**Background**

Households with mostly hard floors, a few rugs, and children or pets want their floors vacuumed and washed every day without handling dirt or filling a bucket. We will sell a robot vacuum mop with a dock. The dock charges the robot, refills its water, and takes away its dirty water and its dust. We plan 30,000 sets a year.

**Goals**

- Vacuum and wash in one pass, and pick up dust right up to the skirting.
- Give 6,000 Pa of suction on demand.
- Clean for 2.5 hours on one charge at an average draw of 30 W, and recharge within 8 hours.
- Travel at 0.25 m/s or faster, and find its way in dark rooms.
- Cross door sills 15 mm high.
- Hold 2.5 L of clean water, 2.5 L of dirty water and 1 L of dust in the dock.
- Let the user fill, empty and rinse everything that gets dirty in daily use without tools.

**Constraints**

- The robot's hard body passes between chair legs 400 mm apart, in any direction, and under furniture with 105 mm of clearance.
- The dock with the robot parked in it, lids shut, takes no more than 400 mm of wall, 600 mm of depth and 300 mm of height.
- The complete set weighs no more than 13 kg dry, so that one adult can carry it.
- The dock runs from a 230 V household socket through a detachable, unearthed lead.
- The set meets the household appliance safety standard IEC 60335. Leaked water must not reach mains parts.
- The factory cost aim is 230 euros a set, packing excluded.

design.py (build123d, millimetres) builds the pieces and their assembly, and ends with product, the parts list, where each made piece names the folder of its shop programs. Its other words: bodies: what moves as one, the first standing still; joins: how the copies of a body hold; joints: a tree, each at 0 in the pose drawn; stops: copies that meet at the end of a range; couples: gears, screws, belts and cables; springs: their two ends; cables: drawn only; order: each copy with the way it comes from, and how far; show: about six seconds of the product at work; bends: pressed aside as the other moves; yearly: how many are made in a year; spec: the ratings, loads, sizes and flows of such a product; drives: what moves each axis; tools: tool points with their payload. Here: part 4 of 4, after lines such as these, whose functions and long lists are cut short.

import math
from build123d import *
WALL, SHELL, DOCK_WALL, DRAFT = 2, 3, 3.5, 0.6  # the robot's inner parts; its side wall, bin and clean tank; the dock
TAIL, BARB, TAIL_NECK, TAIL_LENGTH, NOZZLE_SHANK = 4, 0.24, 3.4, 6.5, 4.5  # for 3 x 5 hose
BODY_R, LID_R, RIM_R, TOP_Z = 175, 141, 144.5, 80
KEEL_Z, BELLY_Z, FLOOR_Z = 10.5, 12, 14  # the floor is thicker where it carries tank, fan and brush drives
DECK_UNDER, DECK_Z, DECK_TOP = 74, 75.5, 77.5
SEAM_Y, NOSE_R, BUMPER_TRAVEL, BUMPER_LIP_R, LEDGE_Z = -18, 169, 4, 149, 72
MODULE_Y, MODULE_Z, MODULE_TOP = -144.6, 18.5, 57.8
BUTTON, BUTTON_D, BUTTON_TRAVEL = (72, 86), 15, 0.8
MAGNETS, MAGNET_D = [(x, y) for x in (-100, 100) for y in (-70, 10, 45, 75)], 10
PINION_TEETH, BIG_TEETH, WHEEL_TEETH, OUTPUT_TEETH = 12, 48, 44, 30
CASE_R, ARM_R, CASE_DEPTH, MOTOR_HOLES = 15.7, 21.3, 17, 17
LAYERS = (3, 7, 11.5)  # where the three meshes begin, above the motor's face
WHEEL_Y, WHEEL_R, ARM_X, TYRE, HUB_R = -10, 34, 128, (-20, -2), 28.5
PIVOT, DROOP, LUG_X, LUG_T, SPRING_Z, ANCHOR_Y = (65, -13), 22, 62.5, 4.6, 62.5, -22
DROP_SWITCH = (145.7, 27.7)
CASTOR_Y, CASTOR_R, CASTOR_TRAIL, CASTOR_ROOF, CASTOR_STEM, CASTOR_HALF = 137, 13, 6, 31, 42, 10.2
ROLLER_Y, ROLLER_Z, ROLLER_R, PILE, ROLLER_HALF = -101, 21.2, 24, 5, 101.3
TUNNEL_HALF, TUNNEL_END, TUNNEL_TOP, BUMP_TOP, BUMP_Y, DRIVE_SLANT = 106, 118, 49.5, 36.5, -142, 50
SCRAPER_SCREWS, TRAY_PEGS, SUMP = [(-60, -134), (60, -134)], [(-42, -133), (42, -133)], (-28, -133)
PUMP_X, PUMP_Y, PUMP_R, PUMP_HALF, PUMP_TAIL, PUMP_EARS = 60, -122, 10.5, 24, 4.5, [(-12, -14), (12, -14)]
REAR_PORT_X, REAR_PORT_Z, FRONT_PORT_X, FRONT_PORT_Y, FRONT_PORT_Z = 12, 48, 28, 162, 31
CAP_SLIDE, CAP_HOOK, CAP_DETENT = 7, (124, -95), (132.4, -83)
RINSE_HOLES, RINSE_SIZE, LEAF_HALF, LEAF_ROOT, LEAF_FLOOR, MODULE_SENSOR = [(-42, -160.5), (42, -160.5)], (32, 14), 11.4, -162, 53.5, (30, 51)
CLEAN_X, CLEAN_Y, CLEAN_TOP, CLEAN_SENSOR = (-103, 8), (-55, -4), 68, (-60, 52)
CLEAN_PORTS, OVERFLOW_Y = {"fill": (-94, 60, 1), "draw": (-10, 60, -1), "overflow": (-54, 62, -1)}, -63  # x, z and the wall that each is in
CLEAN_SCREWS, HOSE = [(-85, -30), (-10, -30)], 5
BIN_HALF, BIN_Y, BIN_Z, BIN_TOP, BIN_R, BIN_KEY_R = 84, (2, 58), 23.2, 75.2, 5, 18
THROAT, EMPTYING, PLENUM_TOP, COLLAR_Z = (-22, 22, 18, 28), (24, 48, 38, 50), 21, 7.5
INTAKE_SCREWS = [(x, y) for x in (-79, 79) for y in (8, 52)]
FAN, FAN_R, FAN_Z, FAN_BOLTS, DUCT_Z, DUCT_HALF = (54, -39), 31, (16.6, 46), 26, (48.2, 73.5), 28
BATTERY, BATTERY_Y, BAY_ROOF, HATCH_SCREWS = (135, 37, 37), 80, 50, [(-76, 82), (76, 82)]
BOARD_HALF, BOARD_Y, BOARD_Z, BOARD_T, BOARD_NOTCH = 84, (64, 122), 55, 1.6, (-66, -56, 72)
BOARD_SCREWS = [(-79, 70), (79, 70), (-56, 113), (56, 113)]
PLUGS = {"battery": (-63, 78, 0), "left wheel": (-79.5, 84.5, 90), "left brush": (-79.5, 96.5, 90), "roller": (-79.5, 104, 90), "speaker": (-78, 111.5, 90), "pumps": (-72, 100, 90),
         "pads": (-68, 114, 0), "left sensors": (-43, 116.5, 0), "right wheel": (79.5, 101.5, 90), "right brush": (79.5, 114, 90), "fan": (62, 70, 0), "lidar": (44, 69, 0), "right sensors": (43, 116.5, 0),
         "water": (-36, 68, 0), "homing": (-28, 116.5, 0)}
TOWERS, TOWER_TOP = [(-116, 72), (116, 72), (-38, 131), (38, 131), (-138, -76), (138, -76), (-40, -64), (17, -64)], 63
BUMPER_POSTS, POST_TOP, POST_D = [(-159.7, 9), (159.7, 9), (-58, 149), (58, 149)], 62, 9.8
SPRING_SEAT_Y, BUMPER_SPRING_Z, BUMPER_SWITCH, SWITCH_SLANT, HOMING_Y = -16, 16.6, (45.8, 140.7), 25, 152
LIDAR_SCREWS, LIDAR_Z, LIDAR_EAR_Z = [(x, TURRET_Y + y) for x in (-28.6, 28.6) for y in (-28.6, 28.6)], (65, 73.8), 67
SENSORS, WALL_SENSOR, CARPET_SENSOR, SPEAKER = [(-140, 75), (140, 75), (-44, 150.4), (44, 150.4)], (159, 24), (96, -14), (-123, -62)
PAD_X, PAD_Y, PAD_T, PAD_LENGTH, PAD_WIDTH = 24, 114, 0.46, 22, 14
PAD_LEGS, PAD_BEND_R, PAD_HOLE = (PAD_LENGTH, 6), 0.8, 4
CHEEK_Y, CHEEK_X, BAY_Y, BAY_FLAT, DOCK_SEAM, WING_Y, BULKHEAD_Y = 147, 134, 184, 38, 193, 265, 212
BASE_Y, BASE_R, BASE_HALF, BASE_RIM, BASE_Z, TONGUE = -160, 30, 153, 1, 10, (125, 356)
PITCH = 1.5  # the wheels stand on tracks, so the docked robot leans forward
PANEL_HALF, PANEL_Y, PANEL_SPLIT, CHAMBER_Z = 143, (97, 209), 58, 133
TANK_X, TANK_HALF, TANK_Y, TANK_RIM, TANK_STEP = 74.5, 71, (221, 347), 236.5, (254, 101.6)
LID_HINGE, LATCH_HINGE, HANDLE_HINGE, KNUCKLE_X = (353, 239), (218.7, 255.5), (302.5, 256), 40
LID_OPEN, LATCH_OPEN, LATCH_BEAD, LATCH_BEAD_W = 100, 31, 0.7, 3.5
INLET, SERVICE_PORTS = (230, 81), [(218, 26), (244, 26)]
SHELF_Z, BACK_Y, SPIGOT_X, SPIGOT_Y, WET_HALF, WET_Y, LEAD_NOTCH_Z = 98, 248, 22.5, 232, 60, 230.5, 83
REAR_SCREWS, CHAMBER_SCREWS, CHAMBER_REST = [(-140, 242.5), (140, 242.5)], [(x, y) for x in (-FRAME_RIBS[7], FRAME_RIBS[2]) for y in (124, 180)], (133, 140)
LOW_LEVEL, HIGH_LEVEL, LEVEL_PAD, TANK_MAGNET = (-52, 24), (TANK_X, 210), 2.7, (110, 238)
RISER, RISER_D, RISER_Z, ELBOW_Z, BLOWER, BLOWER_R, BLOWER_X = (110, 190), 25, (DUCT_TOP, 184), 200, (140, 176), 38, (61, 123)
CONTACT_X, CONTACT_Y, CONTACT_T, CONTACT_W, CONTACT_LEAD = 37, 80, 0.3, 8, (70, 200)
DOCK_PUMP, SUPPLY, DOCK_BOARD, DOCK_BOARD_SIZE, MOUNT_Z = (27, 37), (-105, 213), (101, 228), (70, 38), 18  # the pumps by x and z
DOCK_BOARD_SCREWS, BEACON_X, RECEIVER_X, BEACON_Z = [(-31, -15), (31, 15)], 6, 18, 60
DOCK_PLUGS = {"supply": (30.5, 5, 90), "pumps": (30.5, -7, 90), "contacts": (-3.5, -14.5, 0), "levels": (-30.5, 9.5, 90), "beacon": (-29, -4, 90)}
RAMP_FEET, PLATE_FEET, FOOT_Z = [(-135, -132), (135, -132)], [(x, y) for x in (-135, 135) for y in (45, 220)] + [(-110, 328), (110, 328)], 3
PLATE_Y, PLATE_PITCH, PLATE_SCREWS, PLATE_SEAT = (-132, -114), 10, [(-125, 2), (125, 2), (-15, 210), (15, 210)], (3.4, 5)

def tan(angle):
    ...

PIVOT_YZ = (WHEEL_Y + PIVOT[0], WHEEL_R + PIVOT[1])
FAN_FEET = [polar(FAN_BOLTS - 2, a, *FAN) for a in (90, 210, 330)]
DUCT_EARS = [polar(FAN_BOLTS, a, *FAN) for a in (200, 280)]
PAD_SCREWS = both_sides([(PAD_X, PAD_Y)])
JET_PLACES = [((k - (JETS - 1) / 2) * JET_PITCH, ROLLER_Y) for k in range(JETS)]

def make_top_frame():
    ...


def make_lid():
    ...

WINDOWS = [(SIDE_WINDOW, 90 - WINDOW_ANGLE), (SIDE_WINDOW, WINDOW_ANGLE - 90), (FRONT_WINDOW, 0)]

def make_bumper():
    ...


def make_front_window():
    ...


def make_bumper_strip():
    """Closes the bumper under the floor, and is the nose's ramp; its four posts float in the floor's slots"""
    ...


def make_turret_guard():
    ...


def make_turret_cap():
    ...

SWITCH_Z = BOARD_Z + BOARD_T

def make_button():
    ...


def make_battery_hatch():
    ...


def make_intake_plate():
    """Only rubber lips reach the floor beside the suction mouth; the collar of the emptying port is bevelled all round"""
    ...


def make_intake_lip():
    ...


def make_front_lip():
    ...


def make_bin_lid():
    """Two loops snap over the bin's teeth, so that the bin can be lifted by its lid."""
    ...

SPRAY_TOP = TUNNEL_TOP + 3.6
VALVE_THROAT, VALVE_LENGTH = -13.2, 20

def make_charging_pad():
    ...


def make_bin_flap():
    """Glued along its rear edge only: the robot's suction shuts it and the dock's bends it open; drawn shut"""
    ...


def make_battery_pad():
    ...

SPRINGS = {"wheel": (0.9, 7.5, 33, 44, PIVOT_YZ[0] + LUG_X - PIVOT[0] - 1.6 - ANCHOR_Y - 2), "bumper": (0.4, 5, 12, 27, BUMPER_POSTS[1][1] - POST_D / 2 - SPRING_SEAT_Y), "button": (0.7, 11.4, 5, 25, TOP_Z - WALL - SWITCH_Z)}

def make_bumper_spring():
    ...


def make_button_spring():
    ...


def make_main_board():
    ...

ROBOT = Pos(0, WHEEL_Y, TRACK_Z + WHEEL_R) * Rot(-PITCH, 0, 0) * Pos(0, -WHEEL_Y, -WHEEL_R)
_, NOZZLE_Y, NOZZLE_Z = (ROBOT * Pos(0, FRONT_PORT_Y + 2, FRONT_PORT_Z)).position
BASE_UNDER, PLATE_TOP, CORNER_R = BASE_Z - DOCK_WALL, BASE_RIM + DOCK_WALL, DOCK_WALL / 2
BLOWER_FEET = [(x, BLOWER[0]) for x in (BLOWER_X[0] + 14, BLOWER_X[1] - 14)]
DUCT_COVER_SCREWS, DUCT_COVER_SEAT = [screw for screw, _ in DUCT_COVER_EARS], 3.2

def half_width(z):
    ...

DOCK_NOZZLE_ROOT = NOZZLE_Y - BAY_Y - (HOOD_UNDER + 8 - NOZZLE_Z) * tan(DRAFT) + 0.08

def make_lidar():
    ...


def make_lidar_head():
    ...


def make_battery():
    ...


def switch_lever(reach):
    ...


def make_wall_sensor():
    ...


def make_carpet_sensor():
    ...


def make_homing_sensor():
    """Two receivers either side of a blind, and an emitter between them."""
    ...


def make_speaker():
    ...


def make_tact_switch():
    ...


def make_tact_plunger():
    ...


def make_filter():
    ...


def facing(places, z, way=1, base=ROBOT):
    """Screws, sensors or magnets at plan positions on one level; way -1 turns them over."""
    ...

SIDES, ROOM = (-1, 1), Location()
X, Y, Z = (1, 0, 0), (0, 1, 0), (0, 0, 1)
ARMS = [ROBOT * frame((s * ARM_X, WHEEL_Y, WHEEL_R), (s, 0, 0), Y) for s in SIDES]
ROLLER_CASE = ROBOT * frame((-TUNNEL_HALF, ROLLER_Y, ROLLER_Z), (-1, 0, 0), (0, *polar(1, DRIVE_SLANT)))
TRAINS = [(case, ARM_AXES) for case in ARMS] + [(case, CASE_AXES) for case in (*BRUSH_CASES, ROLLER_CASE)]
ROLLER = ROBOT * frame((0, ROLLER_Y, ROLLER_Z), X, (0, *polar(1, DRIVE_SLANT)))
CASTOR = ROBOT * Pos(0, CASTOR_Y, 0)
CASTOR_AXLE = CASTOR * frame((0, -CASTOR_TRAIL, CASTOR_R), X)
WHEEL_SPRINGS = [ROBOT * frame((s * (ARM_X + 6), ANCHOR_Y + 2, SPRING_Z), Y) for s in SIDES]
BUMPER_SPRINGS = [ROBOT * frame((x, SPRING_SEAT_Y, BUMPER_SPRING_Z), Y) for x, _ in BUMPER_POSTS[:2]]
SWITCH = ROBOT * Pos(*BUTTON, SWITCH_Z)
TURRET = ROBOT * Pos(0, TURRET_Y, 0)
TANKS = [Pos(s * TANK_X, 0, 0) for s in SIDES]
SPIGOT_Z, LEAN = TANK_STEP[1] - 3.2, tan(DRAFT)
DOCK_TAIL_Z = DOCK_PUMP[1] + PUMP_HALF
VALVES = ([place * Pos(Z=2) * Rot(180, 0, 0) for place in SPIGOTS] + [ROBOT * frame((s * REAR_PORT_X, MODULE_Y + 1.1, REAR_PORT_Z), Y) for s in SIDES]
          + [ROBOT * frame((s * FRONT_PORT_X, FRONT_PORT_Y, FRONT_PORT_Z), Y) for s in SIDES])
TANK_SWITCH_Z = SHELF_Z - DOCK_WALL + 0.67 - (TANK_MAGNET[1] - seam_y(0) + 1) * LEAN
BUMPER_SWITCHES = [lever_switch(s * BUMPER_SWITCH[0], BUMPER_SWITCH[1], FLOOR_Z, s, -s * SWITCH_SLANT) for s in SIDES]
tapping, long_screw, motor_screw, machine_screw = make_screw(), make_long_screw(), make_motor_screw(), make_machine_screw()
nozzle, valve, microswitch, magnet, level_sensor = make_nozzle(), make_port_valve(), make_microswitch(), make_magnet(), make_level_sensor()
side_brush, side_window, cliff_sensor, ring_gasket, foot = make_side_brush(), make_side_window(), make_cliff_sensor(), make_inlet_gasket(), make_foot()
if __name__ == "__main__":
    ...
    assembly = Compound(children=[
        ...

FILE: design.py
        ROBOT * Pos(Z=BIN_Z - 1) * make_bin_flap(),  # Bin flap-1
        ROBOT * make_filter(),  # Filter-1
        ROBOT * make_bin_lid(),  # Bin lid-1
        ROBOT * make_intake_plate(),  # Intake plate-1
        ROBOT * make_intake_lip(),  # Intake lip-1
        ROBOT * make_front_lip(),  # Front lip-1
        ROBOT * Pos(0, BATTERY_Y, BELLY_Z) * make_battery(),  # Battery-1
        ROBOT * Pos(0, BATTERY_Y, BAY_ROOF - 1.5) * make_battery_pad(),  # Battery pad-1
        ROBOT * make_battery_hatch(),  # Battery hatch-1
        *[place * tapping for place in facing(INTAKE_SCREWS + HATCH_SCREWS, BELLY_Z - WALL, -1)],  # Belly screw
        *[ROBOT * Pos(s * (PAD_X - PAD_HOLE), PAD_Y, BELLY_Z - PAD_T) * Rot(Z=90 - 90 * s) * make_charging_pad() for s in SIDES],  # Charging pad
        *[place * tapping for place in facing(PAD_SCREWS, BELLY_Z - PAD_T, -1)],  # Pad screw
        *[place * cliff_sensor for place in facing(SENSORS, 0)],  # Cliff sensor
        ROBOT * Pos(*WALL_SENSOR) * make_wall_sensor(),  # Wall sensor-1
        ROBOT * Pos(*CARPET_SENSOR) * make_carpet_sensor(),  # Carpet sensor-1
        ROBOT * Pos(0, HOMING_Y, CASTOR_ROOF + WALL) * make_homing_sensor(),  # Homing sensor-1
        ROBOT * Pos(*SPEAKER, FLOOR_Z) * make_speaker(),  # Speaker-1
        *[place * microswitch for place in BUMPER_SWITCHES],  # Bumper switch
        *[place * switch_lever(10) for place in BUMPER_SWITCHES],  # Bumper lever
        ROBOT * Pos(Z=BOARD_Z) * make_main_board(),  # Main board-1
        *[place * tapping for place in facing(BOARD_SCREWS, SWITCH_Z)],  # Board screw
        SWITCH * make_tact_switch(),  # Button switch-1
        SWITCH * make_tact_plunger(),  # Switch plunger-1
        SWITCH * make_button_spring(),  # Button spring-1
        ROBOT * Pos(*BUTTON) * make_button(),  # Button-1

        ROBOT * make_top_frame(),  # Top frame-1
        *[place * tapping for place in facing(TOWERS, TOWER_TOP - WALL, -1)],  # Frame screw
        TURRET * make_turret_guard(),  # Turret guard-1
        TURRET * make_turret_cap(),  # Turret cap-1
        TURRET * make_lidar(),  # Lidar-1
        TURRET * make_lidar_head(),  # Lidar head-1
        *[place * tapping for place in facing(LIDAR_SCREWS, LIDAR_Z[0], -1)],  # Lidar screw
        ROBOT * make_lid(),  # Lid-1
        *[place * magnet for place in facing(MAGNETS, DECK_TOP - 1.03) + facing(MAGNETS, DECK_TOP + 0.03)],  # Magnet
        ROBOT * make_bumper(),  # Bumper-1
        *[ROBOT * Rot(Z=turn) * side_window for _, turn in WINDOWS[:2]],  # Side window
        ROBOT * make_front_window(),  # Front window-1
        ROBOT * make_bumper_strip(),  # Bumper strip-1
        *[place * tapping for place in facing(BUMPER_POSTS, POST_TOP - WALL, -1)],  # Bumper screw
        *[place * make_bumper_spring() for place in BUMPER_SPRINGS],  # Bumper spring
    ])


def made(name, material, finish, **more):
    return {name: {"folder": name.lower().replace(" ", "_"), "material": material, "finish": finish, **more}}


def unit(names, what, finish, material, grams, **more):
    """A bought unit; two names are its fixed and its moving part."""
    names, grams = (names, grams) if isinstance(names, tuple) else ((names,), (grams,))
    return {name: {"bought": what, "finish": finish, "material": material, "grams": g, **(more if name == names[0] else {})} for name, g in zip(names, grams)}


def tapped(d, pitch, places, start, end):
    return [{"male": False, "d": d, "pitch": pitch, "from": [x, y, start], "to": [x, y, end]} for x, y in places]


BLACK, GREY, GLOSS, WHITE, POM = "#161618 plastic", "#3b3c40 plastic", "#222225 plastic", "white plastic", "acetal (POM)"
MOTOR_THREADS = tapped(2.5, 0.45, [(0, s * MOTOR_HOLES / 2) for s in SIDES], 0, -2.8)
MOTOR_SCREW, FAN_SCREW, BLOWER_SCREW = "Motor screw, thread lock", "Fan screw, nylon patch", "Blower screw, nylon patch"
MICROSWITCHES = [("Drop", "lever microswitch 30 V 0.1 A"), ("Bumper", "long lever microswitch 30 V 0.1 A")]
PIECES = {
    **made("Chassis", "PC-ABS", GREY), **made("Top frame", "PC-ABS", "#4a4b50 paint"), **made("Lid", "PC", GLOSS), **made("Bumper", "PC-ABS", GREY), **made("Bumper strip", "PC-ABS", BLACK),
    **made("Side window", "PC", GLOSS), **made("Front window", "PC", GLOSS), **made("Turret guard", "ABS", "#77797d paint"), **made("Turret cap", "ABS", "chrome"), **made("Button", "PC", GLOSS),
    **made("Battery hatch", "PC-ABS", BLACK), **made("Intake plate", "PC-ABS", BLACK), **made("Intake lip", "rubber EPDM", "grey rubber"), **made("Front lip", "rubber EPDM", "grey rubber"),
    **made("Wheel housing left", "PA6-GF30", BLACK), **made("Wheel housing right", "PA6-GF30", BLACK), **made("Wheel arm left", "PA6-GF30", BLACK), **made("Wheel arm right", "PA6-GF30", BLACK),
    **made("Arm cover", "PA6-GF30", BLACK), **made("Wheel gear", POM, WHITE), **made("Wheel hub", "PA6-GF30", BLACK), **made("Tyre", "TPE", "grey rubber"),
    **made("Gear case", "PA6-GF30", BLACK), **made("Gear cover", "PA6-GF30", BLACK), **made("Pinion", "brass C360", "brass"), **made("First gear", POM, WHITE), **made("Second gear", "PA6-GF30", "#d8d2bd plastic"),
    **made("Brush gear", POM, WHITE), **made("Dog gear", POM, WHITE), **made("Side brush", "PA6", BLACK, flexible=True), **made("Castor fork", POM, BLACK), **made("Castor wheel", "PA6", WHITE),
    **made("Roller housing", "PC-ABS", BLACK), **made("Spray bar", "PC-ABS", BLACK), **made("Scraper", "stainless steel 304", "stainless steel"), **made("Dirty channel", "PC-ABS", BLACK),
    **made("Roller tube", "stainless steel 304", "stainless steel"), **made("Roller pile", "felt", "#b4b4b6 felt"), **made("Drive plug", "ABS", GREY), **made("Idle plug", "ABS", GREY), **made("Idle cap", POM, BLACK),
    **made("Clean tank", "PC-ABS", WHITE), **made("Clean tank lid", "PC-ABS", WHITE), **made("Dirty tank", "PC", "#4c4c52 clear"), **made("Dirty tank lid", "PC", "#4c4c52 clear"),
    **made("Nozzle", "ABS", BLACK), **made("Dock nozzle", "ABS", BLACK), **made("Hose union", "ABS", BLACK), **made("Port valve", "silicone", "black rubber"), **made("Rinse plug", "silicone", "grey rubber"),
    **made("Dust bin", "PC", "clear"), **made("Bin lid", "PC-ABS", GREY), **made("Bin flap", "rubber EPDM", "black rubber"), **made("Fan duct", "PC-ABS", BLACK), **made("Fan pad", "rubber EPDM", "black rubber"),
    **{k: v for name in ("Bin gasket", "Duct gasket", "Inlet gasket", "Exhaust foam", "Port gasket", "Blower filter", "Cover gasket", "Tank gasket", "Battery pad") for k, v in made(name, "foam", "black foam").items()},
    **{k: v for name in ("Wheel spring", "Bumper spring", "Button spring") for k, v in made(name, "stainless steel 304", "stainless steel").items()},
    **made("Charging pad", "brass C260", "nickel"), **made("Dock contact", "phosphor bronze", "nickel", flexible=True), **made("Main board", "FR4", "green"), **made("Dock board", "FR4", "green"),
    **made("Dock base", "PC-ABS V0", BLACK), **made("Channel cover", "PC-ABS", BLACK), **made("Front housing", "PC-ABS V0", GREY), **made("Rear housing", "PC-ABS V0", GREY), **made("Bag chamber", "PBT-GF30 V0", GREY),
    **made("Bag cover", "PC-ABS", GREY), **made("Blower cover", "PC-ABS V0", GREY), **made("Dust riser", "PVC", GREY), **made("Dust elbow", "PC-ABS", GREY),
    **made("Clean water tank", "copolyester", "#a9bde8 clear"), **made("Waste water tank", "copolyester", "clear"),
    **made("Tank lid", "PC-ABS", GREY), **made("Tank latch", POM, GREY), **made("Tank handle", "PC-ABS", GREY), **made("Lid liner", "PC-ABS", GREY),
    **made("Inner frame", "PBT-GF30 V0", BLACK), **made("Bottom plate", "PBT-GF30", BLACK),

    **unit(("Wheel motor", "Wheel rotor"), "brushed DC motor 370, 14.4 V 7 W, 5000 rpm, double-D shaft, with Hall encoder, socket and suppression capacitors", "zinc steel", "steel", (38, 16), threads=MOTOR_THREADS),
    **unit(("Brush motor", "Brush rotor"), "brushed DC motor 320, 14.4 V 2 W, 6000 rpm, double-D shaft, with suppression capacitors", "zinc steel", "steel", (21, 8), threads=MOTOR_THREADS),
    **unit(("Roller motor", "Roller rotor"), "brushed DC motor 385, 14.4 V 12 W, 9600 rpm, double-D shaft, with suppression capacitors", "zinc steel", "steel", (52, 24), threads=MOTOR_THREADS),
    **unit(("Fan", "Impeller"), "brushless suction motor 14.4 V 45 W, 48000 rpm, 6000 Pa, with impeller, driver and tachometer", BLACK, "PBT", (115, 25),
           threads=tapped(3, 0.5, [(x - FAN[0], y - FAN[1]) for x, y in FAN_FEET], FAN_Z[0], FAN_Z[0] + 7) + tapped(3, 0.5, [(x - FAN[0], y - FAN[1]) for x, y in DUCT_EARS], DUCT_Z[0], DUCT_Z[0] - 9)),
    **unit(("Lidar", "Lidar head"), "lidar scanner 5 V 2 W, belt motor and optical encoder", BLACK, "ABS", (95, 45)),
    **unit(("Button switch", "Switch plunger"), "middle-travel tact switch 6 x 6 x 5, 0.8 mm", BLACK, "PA6", (0.2, 0.1)),
    **unit("Battery", "lithium-ion battery 14.6 V 6.0 Ah, 4S2P 18650 of 3.0 Ah, with protection, thermistor and keyed socket", "#3a9a4a plastic", "cells", 390),
    **{k: v for name in ("Dosing pump", "Waste pump") for k, v in unit(name, "diaphragm water pump 14.4 V 3 W with check valves", WHITE, "PP", 42).items()},
    **{k: v for name in ("Refill pump", "Drain pump") for k, v in unit(name, "diaphragm water pump 20 V 4 W with check valves", WHITE, "PP", 48).items()},
    **{f"{name} switch": {"bought": what, "finish": BLACK, "material": "PBT", "grams": 0.5} for name, what in MICROSWITCHES},
    **{f"{name} lever": {"bought": what, "finish": "stainless steel", "material": "stainless spring steel 301", "grams": 0.1, "flexible": True} for name, what in MICROSWITCHES},
    **unit("Cliff sensor", "infrared cliff and proximity sensor 3.3 V", BLACK, "PC", 4), **unit("Wall sensor", "infrared wall sensor 3.3 V", BLACK, "PC", 2),
    **unit("Carpet sensor", "ultrasonic carpet sensor 3.3 V", BLACK, "ABS", 2), **unit("Level sensor", "capacitive level sensor 5 V", BLACK, "ABS", 1), **unit("Speaker", "speaker 8 ohm 1 W, 24 mm", BLACK, "ABS", 5),
    **unit("Hall switch", "potted Hall switch 5 V, 3 mT", BLACK, "ABS", 0.5), **unit("Homing sensor", "infrared docking receiver pair with emitter 3.3 V", BLACK, "PC", 3), **unit("Receiver", "infrared receiver 5 V, 5 mm", BLACK, "PC", 0.3),
    **unit("Slit valve", "silicone cross-slit valve 5 mm, opens at 7 kPa", "white silicone", "silicone", 0.03), **unit("Blanking plug", "blind grommet for an 8.6 mm hole", "black rubber", "rubber EPDM", 0.3),
    **unit("Hose clip", "single-ear hose clip 5 to 6.5 mm", "stainless steel", "stainless steel 304", 0.3), **unit("Strainer", "mesh strainer 8 x 14, 0.5 mm", WHITE, "ABS", 0.3),
    **unit("Bristle tuft", "tuft of 0.2 mm nylon bristles, 50 long", "grey plastic", "PA6", 0.1, flexible=True),
    **unit("Filter", "pleated HEPA filter 159 x 26 x 10", WHITE, "PP", 14), **unit("Dust bag", "nonwoven dust bag 1.5 L with collar", "white fabric", "fabric", 18),
    **unit("Blower", "high-speed brushless vacuum blower 230 V 800 W, 76 mm, double insulated, with driver and thermal cut-out", "zinc steel", "steel", 720, threads=tapped(3, 0.5, BLOWER_FEET, CHAMBER_Z + DOCK_WALL, CHAMBER_Z + DOCK_WALL + 9)),
    **unit("Power supply", "enclosed class II power supply 230 V to 20 V 2 A, with fuse and blower relay", BLACK, "PC V0", 170), **unit("Mains inlet", "snap-in mains inlet IEC 60320 C18, 250 V 10 A", BLACK, "PBT", 8),
    "Beacon": {"bought": "LED 5"}, "Foot": {"bought": "FOOT 10x3"}, "Magnet": {"bought": "MAGNET 10x1"}, "Tank magnet": {"bought": "MAGNET 10x1"}, "Dog seal": {"bought": "ORING 7x1.5"}, "Castor washer": {"bought": "ISO7089 M4"},
    **{f"Wheel bearing {ring}": {"bought": "BEARING 688"} for ring in ("outer", "inner")},
    **unit(("Roller bearing outer", "Roller bearing inner"), "sealed stainless ball bearing S685-2RS, 5 x 11 x 5", "stainless steel", "stainless steel 420", (1.3, 0.6)),
    **{f"{name} pin": {"bought": f"knurled pin {d} x {length}", "finish": "stainless steel", "material": "stainless steel 303", "grams": round(0.0062 * d * d * length, 1)}
       for name, d, length in (("Gear", 2, 18), ("Pivot", 4, 65), ("Castor", 3, 20), ("Lid", 2, 10), ("Handle", 2, 14), ("Latch", 2, 45))},
    **{f"{name} screw": {"bought": "TAPPING 2.9x9.5"} for name in ("Mounting", "Housing", "Cover", "Module", "Arm", "Hub", "Brush", "Castor", "Tunnel", "Roller case",
                                                                   "Pump", "Tank", "Belly", "Pad", "Board", "Frame", "Lidar", "Bumper")},
    "Scraper screw": {"bought": "TAPPING 2.9x9.5", "finish": "stainless steel", "material": "stainless steel 304"},
    **{f"{name} screw": {"bought": "TAPPING 2.9x6.5"} for name in ("Contact", "Channel", "Plate")}, **{f"{name} screw": {"bought": "TAPPING 2.9x13"} for name in ("Brush case", "Leg", "Chamber")},
    MOTOR_SCREW: {"bought": "ISO7045 M2.5x4"}, FAN_SCREW: {"bought": "ISO7045 M3x10"}, BLOWER_SCREW: {"bought": "ISO7045 M3x10"},
}


def n(name, *numbers):
    return [f"{name}-{k}" for k in numbers or (1,)]


def upto(name, last, first=1):
    return n(name, *range(first, last + 1))


def at(place, x=0, y=0, z=0):
    return [round(v, 3) for v in (place * Pos(x, y, z)).position]


def way(place, x=0, y=0, z=1):
    return [round(v, 5) for v in (place * Pos(x, y, z)).position - place.position]


def put(copies, place=ROBOT, side=1, travel=70, along=Z):
    """One step: the copies come from that side of an axis of their place."""
    return {"put": copies, "from": way(place, *(side * v for v in along)), "travel": travel}


def led(copies, place, *moves):
    return {"put": copies, "path": [way(place, *move) for move in moves]}


def group(name, first, *steps):
    return {"group": name, "steps": [{"put": first}, *steps]}


def named(steps):
    return [copy for step in steps for copy in (named(step["steps"]) if "steps" in step else step["put"]) if copy[0] != "@"]


def hinge(name, on, place, axis=Z, origin=(0, 0, 0), **more):
    return {"name": name, "type": "hinge", "on": on, "moves": name, "at": at(place, *origin), "axis": way(place, *axis), **more}


HANDS = ("left", "right")
OUTPUTS = ("left wheel", "right wheel", "left brush", "right brush", "roller")
LAST_GEARS = n("Wheel gear", 1, 2) + n("Brush gear", 1, 2) + n("Dog gear")
STATORS, ROTORS = (n(f"Wheel {part}", 1, 2) + n(f"Brush {part}", 1, 2) + n(f"Roller {part}") for part in ("motor", "rotor"))
CASES, COVERS = n("Wheel arm left") + n("Wheel arm right") + upto("Gear case", 3), n("Arm cover", 1, 2) + upto("Gear cover", 3)


def gear_train(k, *before_output):
    case, pair = TRAINS[k][0], (2 * k + 1, 2 * k + 2)
    return [put([STATORS[k], ROTORS[k]], case, -1, 20), put(n(MOTOR_SCREW, *pair), case, travel=25), put(n("Pinion", k + 1), case, travel=20), put(n("Gear pin", *pair), case, travel=25),
            put(n("First gear", k + 1), case, travel=20), put(n("Second gear", k + 1), case, travel=20), *before_output, put([LAST_GEARS[k]], case, travel=40), put([COVERS[k]], case, travel=20)]


def wheel_module(k):
    hand, arm, one = HANDS[k], ARMS[k], k + 1
    return [group(f"{hand} tyre and hub", n("Wheel hub", one), put(n("Tyre", one), arm, -1, 25)),
            group(f"{hand} wheel module", [CASES[k]], *gear_train(k, put(n("Wheel bearing outer", one) + n("Wheel bearing inner", one), arm, -1, 15)), put(upto("Arm screw", 3 * one, 3 * k + 1), arm, travel=15),
                  put([f"@{hand} tyre and hub"], arm, -1, 25), put(n("Hub screw", one), arm, -1, 15), put(n(f"Wheel housing {hand}")), put(n("Pivot pin", one), arm),
                  put(n("Wheel spring", one), travel=15), put(n("Drop switch", one) + n("Drop lever", one), travel=15))]


def tank_module(k):
    hand, one, pair = HANDS[k], k + 1, (2 * k + 1, 2 * k + 2)
    return [group(f"{hand} lid", n("Tank lid", one), put(n("Lid liner", one), ROOM, -1, 10), put(n("Tank gasket", one), ROOM, -1, 10), put(n("Tank handle", one), ROOM, travel=15), *[put(n("Handle pin", pin), ROOM, s, 35, X) for pin, s in zip(pair, SIDES)]),
            group(f"{hand} tank", [TANK_COPIES[k]], put([f"@valve {one}"] + n("Tank magnet")[:k], ROOM, -1, 25), put([f"@{hand} lid"], ROOM, travel=20), *[put(n("Lid pin", pin), ROOM, s, 45, X) for pin, s in zip(pair, SIDES)],
                  led(n("Tank latch", one), ROOM, (0, 0, -1), (0, -15, 0)), put(n("Latch pin", one), ROOM, 1, 100, X))]


TANK_COPIES, PAIRS, FOOT_COUNT = n("Clean water tank") + n("Waste water tank"), len(MAGNETS), len(RAMP_FEET + PLATE_FEET)
VALVE_GROUPS = [group(f"valve {k}", n("Port valve", k), put(n("Slit valve", k), place, -1, 12)) for k, place in enumerate(VALVES, 1)]
ROBOT_STEPS = [
    *wheel_module(0), *wheel_module(1), *VALVE_GROUPS[2:],
    *[group(f"{hand} brush head", n("Side brush", k + 1), put(upto("Bristle tuft", 3 * k + 3, 3 * k + 1), side=-1, travel=10)) for k, hand in enumerate(HANDS)],
    *[group(f"{hand} brush drive", [CASES[2 + k]], *gear_train(2 + k)) for k, hand in enumerate(HANDS)],
    group("roller drive", [CASES[4]], *gear_train(4), put(n("Roller case screw", 1, 2), ROLLER_CASE, travel=15), put(n("Dog seal"), ROLLER_CASE, -1, 15)),
    group("wet module", n("Roller housing"), put(n("Nozzle", 3, 4) + n("Level sensor", 4) + n("Hall switch", 2), side=-1, travel=20, along=Y), put(["@roller drive"], ROLLER_CASE, travel=45),
          put(n("Roller case screw", 3, 4), ROLLER_CASE, -1, 15),  # driven along the housing, with a 250 mm blade
          put(n("Spray bar")), put(n("Dosing pump") + n("Waste pump")), put(upto("Pump screw", 4)), put(n("Scraper"), side=-1), put(n("Scraper screw", 1, 2), side=-1)),
    group("tray", n("Dirty channel"), put(n("Strainer"))),
    group("roller", n("Roller tube"), put(n("Roller pile"), ROLLER, travel=210), put(n("Drive plug"), ROLLER, -1, 15), put(n("Idle plug"), ROLLER, travel=15),
          put(n("Roller bearing outer") + n("Roller bearing inner"), ROLLER, travel=15), put(n("Idle cap"), ROLLER, travel=15)),
    group("castor", n("Castor fork"), put(n("Castor wheel"), side=-1, travel=25), put(n("Castor pin"), CASTOR_AXLE, travel=30)),
    group("clean tank", n("Clean tank"), put(n("Hose union") + n("Level sensor", 3), travel=15, along=Y), put(n("Hose union", 2, 3), side=-1, travel=15, along=Y), put(n("Clean tank lid"))),
    group("dirty tank", n("Dirty tank"), put(["@valve 3", "@valve 4"] + n("Tank magnet", 2), travel=25, along=Y), put(n("Dirty tank lid")), put(n("Rinse plug", 1, 2))),
    group("fan", n("Fan") + n("Impeller"), put(n("Fan pad"), side=-1), put(n("Inlet gasket", 2)), put(n("Exhaust foam"), travel=15, along=X), put(n("Fan duct")), put(n(FAN_SCREW, 4, 5)), put(n("Duct gasket"), travel=10, along=Y)),
    group("bin", n("Dust bin"), put(n("Bin flap"), side=-1), put(n("Filter")), put(n("Bin lid"))),
    group("intake", n("Intake plate"), put(n("Intake lip") + n("Front lip"), side=-1)),
    group("top", n("Top frame"), put(upto("Magnet", PAIRS)), put(n("Turret guard"), side=-1), put(n("Lidar") + n("Lidar head"), side=-1), put(upto("Lidar screw", 4), side=-1), put(n("Turret cap"))),
    group("lid", n("Lid"), put(upto("Magnet", 2 * PAIRS, PAIRS + 1), side=-1)),
    group("bumper", n("Bumper"), *[put([copy], ROBOT * Rot(Z=turn), -1, 15, Y) for copy, (_, turn) in zip(n("Side window", 1, 2) + n("Front window"), WINDOWS)]),
    group("robot", n("Chassis"),
          put(["@castor"], side=-1), put(n("Castor washer")), put(n("Castor screw")),
          put(upto("Cliff sensor", 4) + n("Wall sensor") + n("Carpet sensor") + n("Homing sensor") + ["@valve 5", "@valve 6"]), *[put(n("Bumper switch", k) + n("Bumper lever", k)) for k in (1, 2)], put(n("Speaker")),
          put(["@wet module"]), put(upto("Tunnel screw", 4), side=-1), put(["@clean tank"]), put(n("Tank screw", 1, 2), side=-1),
          put(["@left brush drive", "@right brush drive"]), put(upto("Brush case screw", 4), side=-1), put(["@fan"]), put(upto(FAN_SCREW, 3), side=-1), put(n("Bin gasket")),
          put(n("Charging pad", 1, 2), side=-1), put(n("Pad screw", 1, 2), side=-1), put(["@left wheel module", "@right wheel module"], side=-1), put(upto("Module screw", 6), side=-1),
          put(n("Main board")), put(upto("Board screw", 4)), put(n("Button switch") + n("Switch plunger")), put(n("Button spring")), put(n("Button")),
          put(n("Bumper spring", 1, 2)), put(["@top"]), put(upto("Frame screw", 8), side=-1), put(["@bumper"], travel=200, along=Y), put(n("Bumper strip"), side=-1), put(upto("Bumper screw", 4), side=-1),
          put(n("Battery pad"), side=-1), put(n("Battery"), side=-1), put(n("Battery hatch") + ["@intake"], side=-1), put(upto("Belly screw", 6), side=-1),
          put(["@tray"], side=-1), led(["@roller"], ROBOT, (CAP_SLIDE, 0, 0), (0, 0, -60)),
          put(["@left brush head", "@right brush head"], side=-1), put(n("Brush screw", 1, 2), side=-1), put(["@bin"]), put(["@dirty tank"], side=-1, along=Y), put(["@lid"])),
]
DOCK_STEPS = [
    *VALVE_GROUPS[:2], *tank_module(0), *tank_module(1),
    group("hood", n("Front housing"), put(n("Dock nozzle", 1, 2), ROOM, -1, 25, Y), put(n("Beacon", 1, 2) + n("Receiver") + n("Hose clip", 1, 2), ROOM, 1, 15, Y)),
    group("back", n("Rear housing"), put(n("Nozzle", 1, 2), ROOM, travel=20), put(n("Mains inlet") + n("Blanking plug", 1, 2), ROOM, -1, 30, X), put(n("Level sensor", 1, 2), ROOM, 1, 15, Y),
          put(n("Hall switch") + n("Hose clip", 3, 4), ROOM, -1, 12), put(n("Refill pump") + n("Drain pump"), ROOM, -1, 80, Y), put(upto("Mounting screw", 8, 5), ROOM, -1, 80, Y), put(upto("Hose clip", 8, 5), ROOM, travel=10)),
    group("blower", n("Blower"), put(n("Inlet gasket"), ROOM, -1, 10, X)),
    group("chamber", n("Bag chamber"), put(n("Blower filter") + n("Cover gasket"), ROOM, travel=100), put(["@blower"], ROOM, travel=100), put(n(BLOWER_SCREW, 1, 2), ROOM, -1, 15), led(n("Dust elbow"), ROOM, (10.5, 0, 0), (0, 0, 60)),
          put(n("Blower cover"), ROOM), put(n("Cover screw", 1, 2), ROOM, -1, 100)),
    {"put": n("Dock base")}, put(n("Channel cover") + n("Bottom plate"), ROOM, -1, 10), put(upto("Channel screw", len(DUCT_COVER_SCREWS)) + upto("Plate screw", len(PLATE_SCREWS)) + upto("Foot", FOOT_COUNT), ROOM, -1, 15),
    put(n("Port gasket") + n("Dock contact", 1, 2) + n("Power supply") + n("Dock board") + n("Dust riser"), ROOM), put(n("Contact screw", 1, 2) + upto("Mounting screw", 4), ROOM),
    put(["@hood"], ROOM, travel=200), led(["@back"], ROOM, (0, 4, 0), (0, 0, 240)), put(n("Inner frame"), ROOM, travel=220), put(upto("Leg screw", 4) + upto("Housing screw", 2), ROOM, -1, 20),
    put(["@chamber"], ROOM, travel=110), put(upto("Chamber screw", len(CHAMBER_SCREWS)), ROOM, travel=110),
    led(n("Dust bag"), ROOM, (-3, 0, 0), (0, 0, 100)), put(n("Bag cover"), ROOM), put(["@left tank", "@right tank"], ROOM, travel=230),
]

# Lid, dust bin, roller, tray, dirty tank and its plugs, dock tanks, bag and bag cover come off by hand; they are listed with the body that they lie in
TRAVEL = 420  # the robot backs out of the dock, then settles level on the floor
OUT = {"travel.slide": -TRAVEL}
LID_SINK = round(math.degrees(LATCH_BEAD / (LID_HINGE[0] - LATCH_HINGE[0])), 2)  # as bead rides over bead, the lid sinks into its gasket
BODIES, JOINTS, COUPLES, JOINS = {"dock": n("Dock base")}, [], [], []
MOVING = {
    "castor": n("Castor fork") + n("Castor pin") + n("Castor washer") + n("Castor screw"), "castor wheel": n("Castor wheel"), "lidar": n("Lidar head"), "fan": n("Impeller"),
    "roller": n("Dog gear") + n("Drive plug") + n("Roller tube") + n("Roller pile") + n("Idle plug") + n("Roller bearing outer"),
    "bumper": n("Bumper") + n("Bumper strip") + n("Side window", 1, 2) + n("Front window") + upto("Bumper screw", 4), "button": n("Button") + n("Switch plunger"),
}
for k, (hand, s) in enumerate(zip(HANDS, SIDES)):
    one, pair = k + 1, (2 * k + 1, 2 * k + 2)
    MOVING[f"{hand} arm"] = [CASES[k], COVERS[k], STATORS[k], *n("Pivot pin", one), *n("Wheel bearing outer", one), *n("Gear pin", *pair), *n(MOTOR_SCREW, *pair), *upto("Arm screw", 3 * one, 3 * k + 1)]
    MOVING[f"{hand} wheel"] = [f"{name}-{one}" for name in ("Wheel gear", "Wheel bearing inner", "Wheel hub", "Tyre", "Hub screw")]
    MOVING[f"{hand} brush"] = [f"{name}-{one}" for name in ("Brush gear", "Side brush", "Brush screw")] + upto("Bristle tuft", 3 * one, 3 * k + 1)
    BODIES |= {f"{hand} tank lid": n("Tank lid", one) + n("Lid liner", one) + n("Tank gasket", one) + n("Handle pin", *pair) + n("Latch pin", one), f"{hand} latch": n("Tank latch", one), f"{hand} handle": n("Tank handle", one)}
    JOINTS += [hinge(f"{hand} arm", "robot", ROBOT, X, (s * ARM_X, *PIVOT_YZ), range=[0, DROOP], after=OUT, lifted=True),
               hinge(f"{hand} tank lid", "dock", TANKS[k], (-1, 0, 0), (0, *LID_HINGE), range=[-LID_SINK, LID_OPEN], after={f"{hand} latch": 20}),
               hinge(f"{hand} latch", f"{hand} tank lid", TANKS[k], (-1, 0, 0), (0, *LATCH_HINGE), range=[0, LATCH_OPEN], after={f"{hand} tank lid": -LID_SINK}, holds_by=[f"Tank latch-{one}", TANK_COPIES[k]]),
               hinge(f"{hand} handle", f"{hand} tank lid", TANKS[k], (-1, 0, 0), (0, *HANDLE_HINGE), range=[0, 90], holds_by="hand")]
    JOINS += [[f"{a}-{one}", b if "-" in b else f"{b}-{one}", how] for a, b, how in (
        ("Pivot pin", CASES[k], "press"), ("Wheel bearing outer", CASES[k], "glue"), ("Tyre", "Wheel hub", "press"),
        ("Drop switch", f"Wheel housing {hand}-1", "glue"), ("Bumper switch", "Chassis-1", "glue"), ("Side window", "Bumper-1", "glue"),
        ("Lid liner", "Tank lid", "weld"), ("Tank gasket", "Tank lid", "glue"), ("Latch pin", "Tank lid", "press"), ("Level sensor", "Rear housing-1", "glue"))]
    JOINS += [[pin, holder, "press"] for name, holder in (("Lid pin", TANK_COPIES[k]), ("Handle pin", f"Tank lid-{one}")) for pin in n(name, *pair)] + [[TANK_COPIES[k], "Dock base-1", "rests"]]
    JOINS += [[tuft, f"Side brush-{one}", "glue"] for tuft in upto("Bristle tuft", 3 * one, 3 * k + 1)]
for k, (output, (case, axes)) in enumerate(zip(OUTPUTS, TRAINS)):
    carrier, one = f"{HANDS[k]} arm" if k < 2 else "robot", k + 1
    chain = [output, f"{output} second gear", f"{output} first gear", f"{output} motor"]
    gears = [LAST_GEARS[k], f"Second gear-{one}", f"First gear-{one}", f"Pinion-{one}"]
    MOVING |= {chain[1]: [gears[1]], chain[2]: [gears[2]], chain[3]: [gears[3], ROTORS[k]]}
    JOINTS += [hinge(name, carrier, case, origin=(x, 0, LAYERS[1]), **({"after": OUT} if "brush" in output else {})) for name, x in zip(chain, (0, *axes))]
    COUPLES += [{"follows": chain[i + 1], "drive": chain[i], "ratio": -count / PINION_TEETH, "between": [gears[i + 1], gears[i]]} for i, count in enumerate((WHEEL_TEETH if k < 2 else OUTPUT_TEETH, BIG_TEETH, BIG_TEETH))]
    JOINS += [[gears[3], ROTORS[k], "glue"]] + [[pin, CASES[k], "press"] for pin in n("Gear pin", 2 * k + 1, 2 * k + 2)]
BODIES |= {"robot": [copy for copy in named(ROBOT_STEPS) if not any(copy in body for body in MOVING.values())], **MOVING}

VALVE_SEATS = TANK_COPIES + 2 * n("Dirty tank") + 2 * n("Chassis")
JOINS += [join for k, seat in enumerate(VALVE_SEATS, 1) for join in ([f"Port valve-{k}", seat, "press"], [f"Slit valve-{k}", f"Port valve-{k}", "press"])]
JOINS += [[copy, holder + "-1", how] for copies, holder, how in (
    (n("Dock nozzle", 1, 2) + n("Beacon", 1, 2) + n("Receiver"), "Front housing", "glue"), (n("Nozzle", 1, 2) + n("Hall switch"), "Rear housing", "glue"), (n("Mains inlet"), "Rear housing", "snap"),
    (n("Blanking plug", 1, 2), "Rear housing", "press"), (n("Nozzle", 3, 4) + n("Level sensor", 4) + n("Hall switch", 2), "Roller housing", "glue"), (n("Tank magnet"), "Waste water tank", "glue"),
    (upto("Foot", len(RAMP_FEET)) + n("Port gasket") + n("Dust riser"), "Dock base", "glue"), (upto("Foot", FOOT_COUNT, len(RAMP_FEET) + 1), "Bottom plate", "glue"), (n("Inlet gasket"), "Blower", "glue"),
    (n("Cover gasket"), "Bag chamber", "glue"), (n("Blower filter") + n("Dust bag"), "Bag chamber", "rests"), (n("Bag cover"), "Cover gasket", "rests"),
    (upto("Cliff sensor", 4) + n("Wall sensor") + n("Carpet sensor") + n("Homing sensor") + n("Speaker") + n("Bin gasket") + n("Battery pad"), "Chassis", "glue"),
    (n("Idle cap"), "Chassis", "snap"), (n("Dirty channel"), "Roller housing", "snap"), (n("Strainer"), "Dirty channel", "glue"),
    (upto("Hose union", 3) + n("Level sensor", 3), "Clean tank", "glue"), (n("Tank magnet", 2), "Dirty tank", "glue"), (n("Rinse plug", 1, 2), "Dirty tank lid", "snap"),
    (n("Castor pin"), "Castor fork", "press"), (n("Spray bar"), "Roller housing", "weld"), (n("Roller pile") + n("Drive plug") + n("Idle plug"), "Roller tube", "glue"),
    (n("Roller bearing outer"), "Idle plug", "glue"), (n("Clean tank lid"), "Clean tank", "weld"), (n("Dirty tank lid"), "Dirty tank", "weld"),
    (n("Dirty tank lid"), "Top frame", "snap"), (n("Inlet gasket", 2) + n("Exhaust foam"), "Fan", "glue"), (n("Duct gasket"), "Fan duct", "glue"),
    (n("Bin flap"), "Dust bin", "glue"), (n("Bin lid"), "Dust bin", "snap"), (n("Intake lip") + n("Front lip"), "Intake plate", "glue"), (n("Button switch"), "Main board", "solder"),
    (upto("Magnet", PAIRS), "Top frame", "glue"), (upto("Magnet", 2 * PAIRS, PAIRS + 1), "Lid", "glue"), (n("Turret cap"), "Turret guard", "glue"), (n("Front window"), "Bumper", "glue")) for copy in copies]
JOINS += [[f"Magnet-{k}", f"Magnet-{k + PAIRS}", "magnet"] for k in range(1, PAIRS + 1)]

# The robot drives and steers freely on its wheels; one slide, and a turn that levels it off the tracks
JOINTS = [{"name": "travel", "type": "turn-slide", "on": "dock", "moves": "robot", "at": [0, at(ROBOT)[1] + at(ROBOT)[2] / tan(PITCH), 0], "axis": Y, "about": X,
           "range": {"slide": [-TRAVEL, 0], "turn": [0, PITCH]}, "after": OUT, "lifts_off": True, "comes_out": True}, *JOINTS,
          hinge("castor", "robot", CASTOR, origin=(0, 0, CASTOR_ROOF), after=OUT), hinge("castor wheel", "castor", CASTOR_AXLE), hinge("lidar", "robot", TURRET, origin=(0, 0, LIDAR_Z[1])), hinge("fan", "robot", ROBOT, origin=(*FAN, FAN_Z[0])),
          # The bumper floats in its V-slots: a knock on one side swings it as it goes back; its side travel is left out of the joint
          {"name": "bumper", "type": "turn-slide", "on": "robot", "moves": "bumper", "at": at(ROBOT, 0, BUMPER_POSTS[0][1], FLOOR_Z), "axis": way(ROBOT, *Y), "about": way(ROBOT),
           "range": {"slide": [-BUMPER_TRAVEL, 0], "turn": [-0.6, 0.6]}, "after": {"bumper.slide": -2.1}},
          {"name": "button", "type": "slide", "on": "robot", "moves": "button", "at": at(ROBOT, *BUTTON, TOP_Z), "axis": way(ROBOT), "range": [-BUTTON_TRAVEL, 0]}]
RATINGS = [(0.2, 0.5, 85)] * 2 + [(0.04, 0.12, 150)] * 2 + [(0.25, 0.8, 240)]  # N m rated and peak, rpm


def spring(copy, place, name, fixed, moving):
    return {"copy": copy, "from": [fixed, at(place)], "to": [moving, at(place, z=SPRINGS[name][4])]}


def lead(d, finish, start, leaves, *points, body="robot", last=None):
    """A cable or hose through points of the robot's frame or the dock's; its first and last point are followed by the way it runs there."""
    place, spots = ROOM if body == "dock" else ROBOT, [Vector(p) for p in (start, *points[:-1])]
    ways = [leaves, *[tuple(((b - a).normalized() + (c - b).normalized()).normalized()) for a, b, c in zip(spots, spots[1:], spots[2:])], points[-1]]
    bodies = [body] * (len(spots) - 1) + [last or body]
    return {"d": d, "finish": finish, "through": [[on, at(place, *spot), way(place, *heading)] for on, spot, heading in zip(bodies, spots, ways)]}

def wire(plug, *points, last=None):
    """A sheathed lead of two or more cores from a socket of the main board."""
    return lead(3, "black rubber", (*PLUGS[plug][:2], SWITCH_Z + 4), Z, *points, last=last)


def dock_wire(plug, *points, d=3):
    x, y, _ = DOCK_PLUGS[plug]
    return lead(d, "black rubber", (DOCK_BOARD[0] + x, DOCK_BOARD[1] + y, MOUNT_Z + BOARD_T + 4), Z, *points, body="dock")


def hose(*points, body="robot"):
    """Silicone, 3 x 5, stretched over the barbed 4 mm tails."""
    return lead(HOSE, "white silicone", *points, body=body)


DOWN, BACK, LEFT, LEAD_Z = (0, 0, -1), (0, -1, 0), (-1, 0, 0), DECK_UNDER - 2
TAIL_Z, TAIL_X, REAR_TAIL_Y = TUNNEL_TOP + PUMP_R, PUMP_X - PUMP_HALF - TAIL_LENGTH, BUMP_Y + 0.5 + NOZZLE_SHANK + TAIL_LENGTH
(FILL_X, FILL_Z, _), (DRAW_X, DRAW_Z, _), (SPILL_X, SPILL_Z, _) = CLEAN_PORTS.values()
VALVE_END = FRONT_PORT_Y - VALVE_LENGTH + 1
NOTCH = [(92, 207, 74), (WET_HALF + 10, 198, LEAD_NOTCH_Z), (WET_HALF - 8, 198, LEAD_NOTCH_Z)]  # the low-voltage leads' way into the wet bay
CABLES = [
    wire("battery", (-61, 73, 72), (-61, 67, 62), (-61, 67, 49), DOWN),
    wire("roller", (-88, 100, 70), (-98, 60, 71), (-95, -2, LEAD_Z), (-82, -50, LEAD_Z - 1), (-60, -64, 66), (-67.5, -72, 60), LEFT),
    wire("pumps", (-80, 90, LEAD_Z - 2), (-90, 60, LEAD_Z), (-90, -2, LEAD_Z), (-94, -60, LEAD_Z), (-96, -108, 66), (-PUMP_X - 24, PUMP_Y, TAIL_Z), X),
    wire("pumps", (-77, 88, LEAD_Z - 2), (-87, 60, LEAD_Z), (-87, -2, LEAD_Z), (-56, -42, LEAD_Z), (-14, -62, LEAD_Z), (20, -82, 72), (80, -98, 68), (96, -111, 63), (PUMP_X + 24, PUMP_Y, TAIL_Z), LEFT),
    wire("speaker", (-90, 106, 65), (-128, 80, 65), (-149, 52, 67), (-149, 10, 67), (-146, -40, 65), (-136, -58, 48), (SPEAKER[0] - 10, SPEAKER[1], FLOOR_Z + 5), DOWN),
    wire("fan", (68, 70, 70), (90, 62, 70), (90, 0, 68), (97, -30, 44), (FAN[0] + FAN_R, FAN[1], 30), LEFT),
    wire("lidar", (40, 73, 70), (30, 82, 70), (-0.8, 0.6, 0)),
    wire("pads", (-66, 121, 68), (-58, 127, 50), (-47, 122, 30), (-PAD_X - PAD_LENGTH + 3, PAD_Y, 18.6), DOWN),
    wire("pads", (-64, 121, 68), (-54, 127, 50), (-40, 110, 42), (25, 108, 36), (PAD_X + PAD_LENGTH - 3, PAD_Y, 18.6), DOWN),
    wire("right sensors", (52, 120, 68), (100, 100, 64), (140, 64, 66), (156, 52, 60), (160, 36, 48), (*WALL_SENSOR, 33), DOWN),
    wire("right sensors", (52, 118, 68), (88, 92, 70), (100, 58, 68), (100, 4, 60), (*CARPET_SENSOR, 23), DOWN),
    wire("homing", (-24, 124, 67), (-10, 144, 64), (0, HOMING_Y, 54), DOWN),
    wire("water", (-46, 65, 70), (-80, 63, 69.5), (-88, 52, 69.5), (-88, 8, 69.5), (-78, -1.8, 66), (CLEAN_SENSOR[0], -2.6, CLEAN_SENSOR[1] + 5), DOWN),
    wire("water", (-46, 65, 70), (-78, 62.5, LEAD_Z), (-87, 52, LEAD_Z), (-87, -2, LEAD_Z), (-58, -50, LEAD_Z), (-48, -76, LEAD_Z), (-28, -108, LEAD_Z), (-28, -136, 68), (-MODULE_SENSOR[0], -142.6, MODULE_SENSOR[1] + 5), DOWN),
    wire("water", (-46, 65, 70), (-78, 62.5, LEAD_Z), (-87, 52, LEAD_Z), (-87, -2, LEAD_Z), (-34, -54, LEAD_Z), (20, -108, LEAD_Z), (28, -136, 68), (MODULE_SENSOR[0], -143, 57), (MODULE_SENSOR[0], -142.9, REAR_PORT_Z + 4), DOWN),
    hose((-FRONT_PORT_X, VALVE_END, FRONT_PORT_Z), BACK, (-28, 122, 35), (-44, 106, 44), (-72, 104, 48), (-92, 84, 56), (-96, 60, 62), (-97, 24, 62), (FILL_X, CLEAN_Y[1] + 8, FILL_Z), BACK),
    hose((-20, -26, FLOOR_Z + SHELL + 1.5), Z, (-14, -27, 46), (DRAW_X, CLEAN_Y[0] + SHELL + 7, DRAW_Z), BACK),  # dip hose of the clean tank
    hose((DRAW_X, CLEAN_Y[0] - 8, DRAW_Z), BACK, (-11, -98, TAIL_Z), (-TAIL_X, PUMP_Y + PUMP_TAIL, TAIL_Z), LEFT),
    hose((SPILL_X, CLEAN_Y[0] - 8, SPILL_Z), BACK, (SPILL_X, -75, 51), (SPILL_X, OVERFLOW_Y - 2, 30), (SPILL_X, OVERFLOW_Y, BELLY_Z), DOWN),  # overflow
    hose((-TAIL_X, PUMP_Y - PUMP_TAIL, TAIL_Z), X, (-12, -125, 65), (-1, -113, 70.8), (0, ROLLER_Y, SPRAY_TOP + TAIL_LENGTH), DOWN),
    hose((*SUMP, BUMP_TOP + TAIL_LENGTH), Z, (-15, -130, 56), (10, -119, TAIL_Z), (TAIL_X, PUMP_Y + PUMP_TAIL, TAIL_Z), X),
    hose((TAIL_X, PUMP_Y - PUMP_TAIL, TAIL_Z), LEFT, (16, -121, 55), (REAR_PORT_X, REAR_TAIL_Y, REAR_PORT_Z), BACK),
    hose((-REAR_PORT_X, REAR_TAIL_Y, REAR_PORT_Z), Y, (-6, -117, 53), (22, -98, 57), (72, -80, 58), (94, -50, 62), (95, 20, 63), (96, 60, 62), (92, 84, 56), (72, 104, 48), (44, 106, 44), (28, 122, 35), (FRONT_PORT_X, VALVE_END, FRONT_PORT_Z), Y),
    hose((-REAR_PORT_X, MODULE_Y - VALVE_LENGTH + 2, REAR_PORT_Z), BACK, (-REAR_PORT_X, -175, 41), (-REAR_PORT_X, -177, MODULE_Z + 3.5), DOWN),  # dip hose: the dirty tank drains from its floor
    hose((-SPIGOT_X, SPIGOT_Y, SPIGOT_Z + VALVE_LENGTH + 1), Z, (-26, 247, 136), (-34, 266, 116), (-40, 274, BASE_Z + DOCK_WALL + 2), DOWN, body="dock"),  # dip hose of the dock's clean tank
    lead(4, "black rubber", (22 - half_width(INLET[1]), *INLET), X, (-112, 228, 72), (SUPPLY[0], SUPPLY[1] + 12, MOUNT_Z + 30), DOWN, body="dock"),
    lead(4, "black rubber", (-84, 198, MOUNT_Z + 30), Z, (-80, 198, 98), (-50, 198, 114), (56, 198, 112), (81, 196, 122), (83, 192, 136), (85, 187, 156), (93, 180, 172), (94, BLOWER[0] + 29, BLOWER[1]), BACK, body="dock"),
    dock_wire("supply", (120, 222, 64), (84, 207, 96), (50, 206, 104), (-50, 206, 104), (-84, 207, 90), (-100, 208, MOUNT_Z + 30), DOWN),
    dock_wire("levels", (72, 226, 56), *NOTCH[1:], (20, 206, 82), (-44, 214, 70), (LOW_LEVEL[0], 232, 32), (LOW_LEVEL[0], BACK_Y - 3, LOW_LEVEL[1]), (LOW_LEVEL[0], BACK_Y + DOCK_WALL, LOW_LEVEL[1]), Y),
    dock_wire("levels", (74, 222, 60), (TANK_X, 207, 92), (TANK_X, BULKHEAD_Y - 1.8, 126), (TANK_X, BULKHEAD_Y - 1.6, 160), (TANK_X, BULKHEAD_Y - 1.5, HIGH_LEVEL[1] - 8), (TANK_X, BULKHEAD_Y + 2, HIGH_LEVEL[1]),
              (TANK_X, BULKHEAD_Y + DOCK_WALL + LEVEL_PAD, HIGH_LEVEL[1]), Y, d=2.4),
    dock_wire("levels", (76, 227, 46), (88, 224, 66), (*TANK_MAGNET, TANK_SWITCH_Z - 2.5), Z),
    *[dock_wire("beacon", (72, 214, 56), *NOTCH[1:], (x + 12, 204, 72), (x, BAY_Y + 9, BEACON_Z), BACK) for x in (-BEACON_X, BEACON_X, RECEIVER_X)],
]
for s, hand in zip(SIDES, HANDS):
    CABLES += [
        wire(f"{hand} wheel", (s * 86, 76, 69), (s * 92.5, 52, 68), (s * 93, 43, 57), (s * 93.5, 42.4, 44), DOWN, last=f"{hand} arm"),
        wire(f"{hand} wheel", (s * 90, 80, 67), (s * 124, 62, 64), (s * 152, 50, 62), (s * 159, 35, 61), (s * 152, DROP_SWITCH[1], 61), (-s, 0, 0)),
        wire(f"{hand} brush", (s * 80, 120, 66), (s * 78, 128, 60), (s * 78, 128, 52), DOWN),
        wire(f"{hand} sensors", (s * 46, 126, 67), (s * 44, 144, 64), (*SENSORS[2 + (s > 0)], 54), DOWN),
        wire(f"{hand} sensors", (s * 52, 121, 68), (s * 100, 104, 66), (s * 134, 82, 64), (*SENSORS[s > 0], 54), DOWN),
        wire(f"{hand} sensors", (s * 46, 124, 67), (s * 48, 132, 54), (s * BUMPER_SWITCH[0], BUMPER_SWITCH[1] - 1, FLOOR_Z + 5.8), DOWN),
        dock_wire("contacts", (88, 210, 34), (73, 202, 24), (*CONTACT_LEAD, 8.7), *[(x + s, y, PLATE_TOP + 1) for x, y in ((69 - s, 198.5), (66, 193), (56.5, 177), (55, 165), (55, 140), (55, 95), (55, 80), (49, 67 - s))],
                  *[(x, 64, PLATE_TOP + 1) for x in (25, -20, -28) if s < 0], (s * CONTACT_X + 1.5, CONTACT_Y - 12, PLATE_TOP + 1), (s * CONTACT_X, CONTACT_Y - 11, 8.7), (s * CONTACT_X, CONTACT_Y - 5, 11.2), Y, d=1.4),
        dock_wire("pumps", (120, 216, 56), *NOTCH, (s * 20 + 24, 204, 56), (s * DOCK_PUMP[0], 208, 26), (s * DOCK_PUMP[0], WET_Y - PUMP_R + 1, 20), Y),
        hose((s * FRONT_PORT_X, NOZZLE_Y - DOCK_NOZZLE_ROOT + NOZZLE_SHANK, NOZZLE_Z), Y, (s * FRONT_PORT_X, 196.5, NOZZLE_Z), (s * 34, 207, 56), (s * 36, 216, 82), (s * (DOCK_PUMP[0] + PUMP_TAIL), WET_Y, DOCK_TAIL_Z + 8),
             (s * (DOCK_PUMP[0] + PUMP_TAIL), WET_Y, DOCK_TAIL_Z), DOWN, body="dock"),
        hose((s * SPIGOT_X, SPIGOT_Y, SPIGOT_Z - NOZZLE_SHANK), DOWN, (s * SPIGOT_X, SPIGOT_Y, SPIGOT_Z - NOZZLE_SHANK - 7), (s * SPIGOT_X, WET_Y, DOCK_TAIL_Z + 7), (s * SPIGOT_X, WET_Y, DOCK_TAIL_Z), DOWN, body="dock"),
    ]


def at_work(seconds, step, slide, turn, sweeps):
    """The wheels roll as far as the robot goes, roller, fan and lidar keep turning, and the brushes sweep once it is on the floor."""
    rolled = math.degrees(slide / WHEEL_R)
    return {"move": {"button": 0, "travel.slide": slide, "travel.turn": turn, "left wheel": rolled, "right wheel": -rolled, "castor wheel": -math.degrees(slide / CASTOR_R), "roller": 540 * step,
                     "left brush": 360 * sweeps, "right brush": -360 * sweeps, "fan": 1440 * step, "lidar": 720 * step}, "seconds": seconds, "steady": True}


product = {
    "name": "Robot vacuum mop with dock", "yearly": 30000, "pieces": PIECES, "bodies": BODIES, "joins": JOINS, "joints": JOINTS, "couples": COUPLES,
    "stops": [{"joint": f"{hand} arm", "at": end, "between": [f"Wheel arm {hand}-1", f"Wheel housing {hand}-1"]} for hand in HANDS for end in (0, DROOP)]
    + [{"joint": "bumper.slide", "at": end, "between": [copy, "Chassis-1"]} for end, copy in ((0, "Bumper strip-1"), (-BUMPER_TRAVEL, "Bumper-1"))]
    + [{"joint": "button", "at": 0, "between": ["Button-1", "Top frame-1"]}, {"joint": "button", "at": -BUTTON_TRAVEL, "between": ["Switch plunger-1", "Button switch-1"]}],
    "springs": [spring(f"Wheel spring-{k + 1}", WHEEL_SPRINGS[k], "wheel", "robot", f"{hand} arm") for k, hand in enumerate(HANDS)]
    + [spring(f"Bumper spring-{k + 1}", place, "bumper", "robot", "bumper") for k, place in enumerate(BUMPER_SPRINGS)] + [spring("Button spring-1", SWITCH, "button", "robot", "button")],
    # The arms' lugs and the bumper's front posts also press the levers of their switches aside
    "bends": [[brush, "Dock base-1"] for brush in n("Side brush", 1, 2) + upto("Bristle tuft", 6)] + [[leaf, copy] for leaf in n("Dock contact", 1, 2) for copy in n("Chassis") + n("Bumper") + n("Bumper strip")]
    + [["Port gasket-1", "Bumper strip-1"]],
    "drives": [{"joint": name, "by": [stator, turning], "rated": rated, "peak": peak, "speed": 6 * rpm} for name, stator, turning, (rated, peak, rpm) in zip(OUTPUTS, STATORS, ROTORS, RATINGS)]
    + [{"joint": "lidar", "by": n("Lidar") + n("Lidar head"), "rated": 0.005, "peak": 0.015, "speed": 6 * 300}, {"joint": "fan", "by": n("Fan") + n("Impeller"), "rated": 0.0065, "peak": 0.012, "speed": 6 * 48000}],
    "tools": [{"on": "Roller pile-1", "at": at(ROBOT, 0, ROLLER_Y, 0), "payload_kg": 0.1}, {"on": "Clean tank-1", "at": at(ROBOT, sum(CLEAN_X) / 2, sum(CLEAN_Y) / 2, 40), "payload_kg": 0.5}],
    "order": [*ROBOT_STEPS, *DOCK_STEPS, put(["@robot"], ROOM, -1, TRAVEL, Y)],
    # Robot: the 14.6 V pack (8 A fuse on the board, own protection and thermistor) feeds the motor rail, 5.8 A at peak; from it 5 V at 2 A and 3.3 V at 0.8 A.
    #   The button or the dock switches the 5 V converter on, and the controller holds it on; switched off, the board takes under 0.1 mA.
    #   Wheel motors: a DRV8871 each, limited to 1.4 A; encoder and drop switch come back on the "wheel" leads, and an open drop switch stops all drives.
    #   Brushes 0.14 A and roller 0.9 A (each with a shunt for jams), both pumps 0.2 A: a low-side MOSFET each, by the "brush", "roller" and "pumps" leads.
    #   Fan 3.1 A: own driver, with PWM and tachometer on the "fan" lead. Battery and fan have several 3 A contacts side by side. Lidar: 5 V 0.4 A and serial data. Speaker: 5 V amplifier.
    #   Cliff, wall and carpet sensors and the bumper switches: 3.3 V, by the "sensors" leads. On carpet the dosing pump stops and the fan speeds up.
    #   Both tanks' level sensors and the water module's Hall switch: 5 V, by the "water" lead. The homing sensor reads the beacons, and tells the dock when a tank is full.
    #   The button on the board stops all drives.
    #   Charging: 20 V from the pads, through a diode and a BQ24650 stage that precharges a flat pack, limits to 0.85 A and 16.8 V, and ends by itself; the controller can only stop it.
    # Dock: 230 V from the 10 A inlet to the enclosed supply (fuse, blower relay, 3.7 A); its 20 V 2 A feeds the dock board, which switches relay and pumps,
    #   feeds the contacts through a 1.5 A fuse, and runs pulsed beacons, receiver, level sensors and the waste tank's Hall switch from 5 V. No pump runs without the robot's signal.
    # Leads are drawn from socket to part without their plugs, and the hoses are listed with them
    "cables": CABLES,
    "show": [{"move": {"button": -BUTTON_TRAVEL, "lidar": 240}, "seconds": 0.5}, at_work(1.7, 1, 100 - TRAVEL, 0, 0), at_work(0.8, 2, -TRAVEL, PITCH, 1), at_work(1, 3, 70 - TRAVEL, PITCH, 3),
             at_work(0.5, 4, 100 - TRAVEL, 0, 4), at_work(1.6, 5, 0, 0, 4)],
    # The flows: clean water through the spray bar, and dust from the dock's port to the bag.
    "spec": {"size": [350, None, None], "grams": 11200, "volts": 14.6, "watts": 30, "run_hours": 2.5,
             "flows": [{"of": "water", "bar": 0.3, "in": at(ROBOT, 0, ROLLER_Y, TUNNEL_TOP + 8), "out": at(ROBOT, *JET_PLACES[0], TUNNEL_TOP - 1), "bore": 1},
                       {"of": "air", "in": [sum(EMPTYING[:2]) / 2, sum(EMPTYING[2:]) / 2, BASE_Z], "out": [PANEL_SPLIT, RISER[1], ELBOW_Z]}]},
}
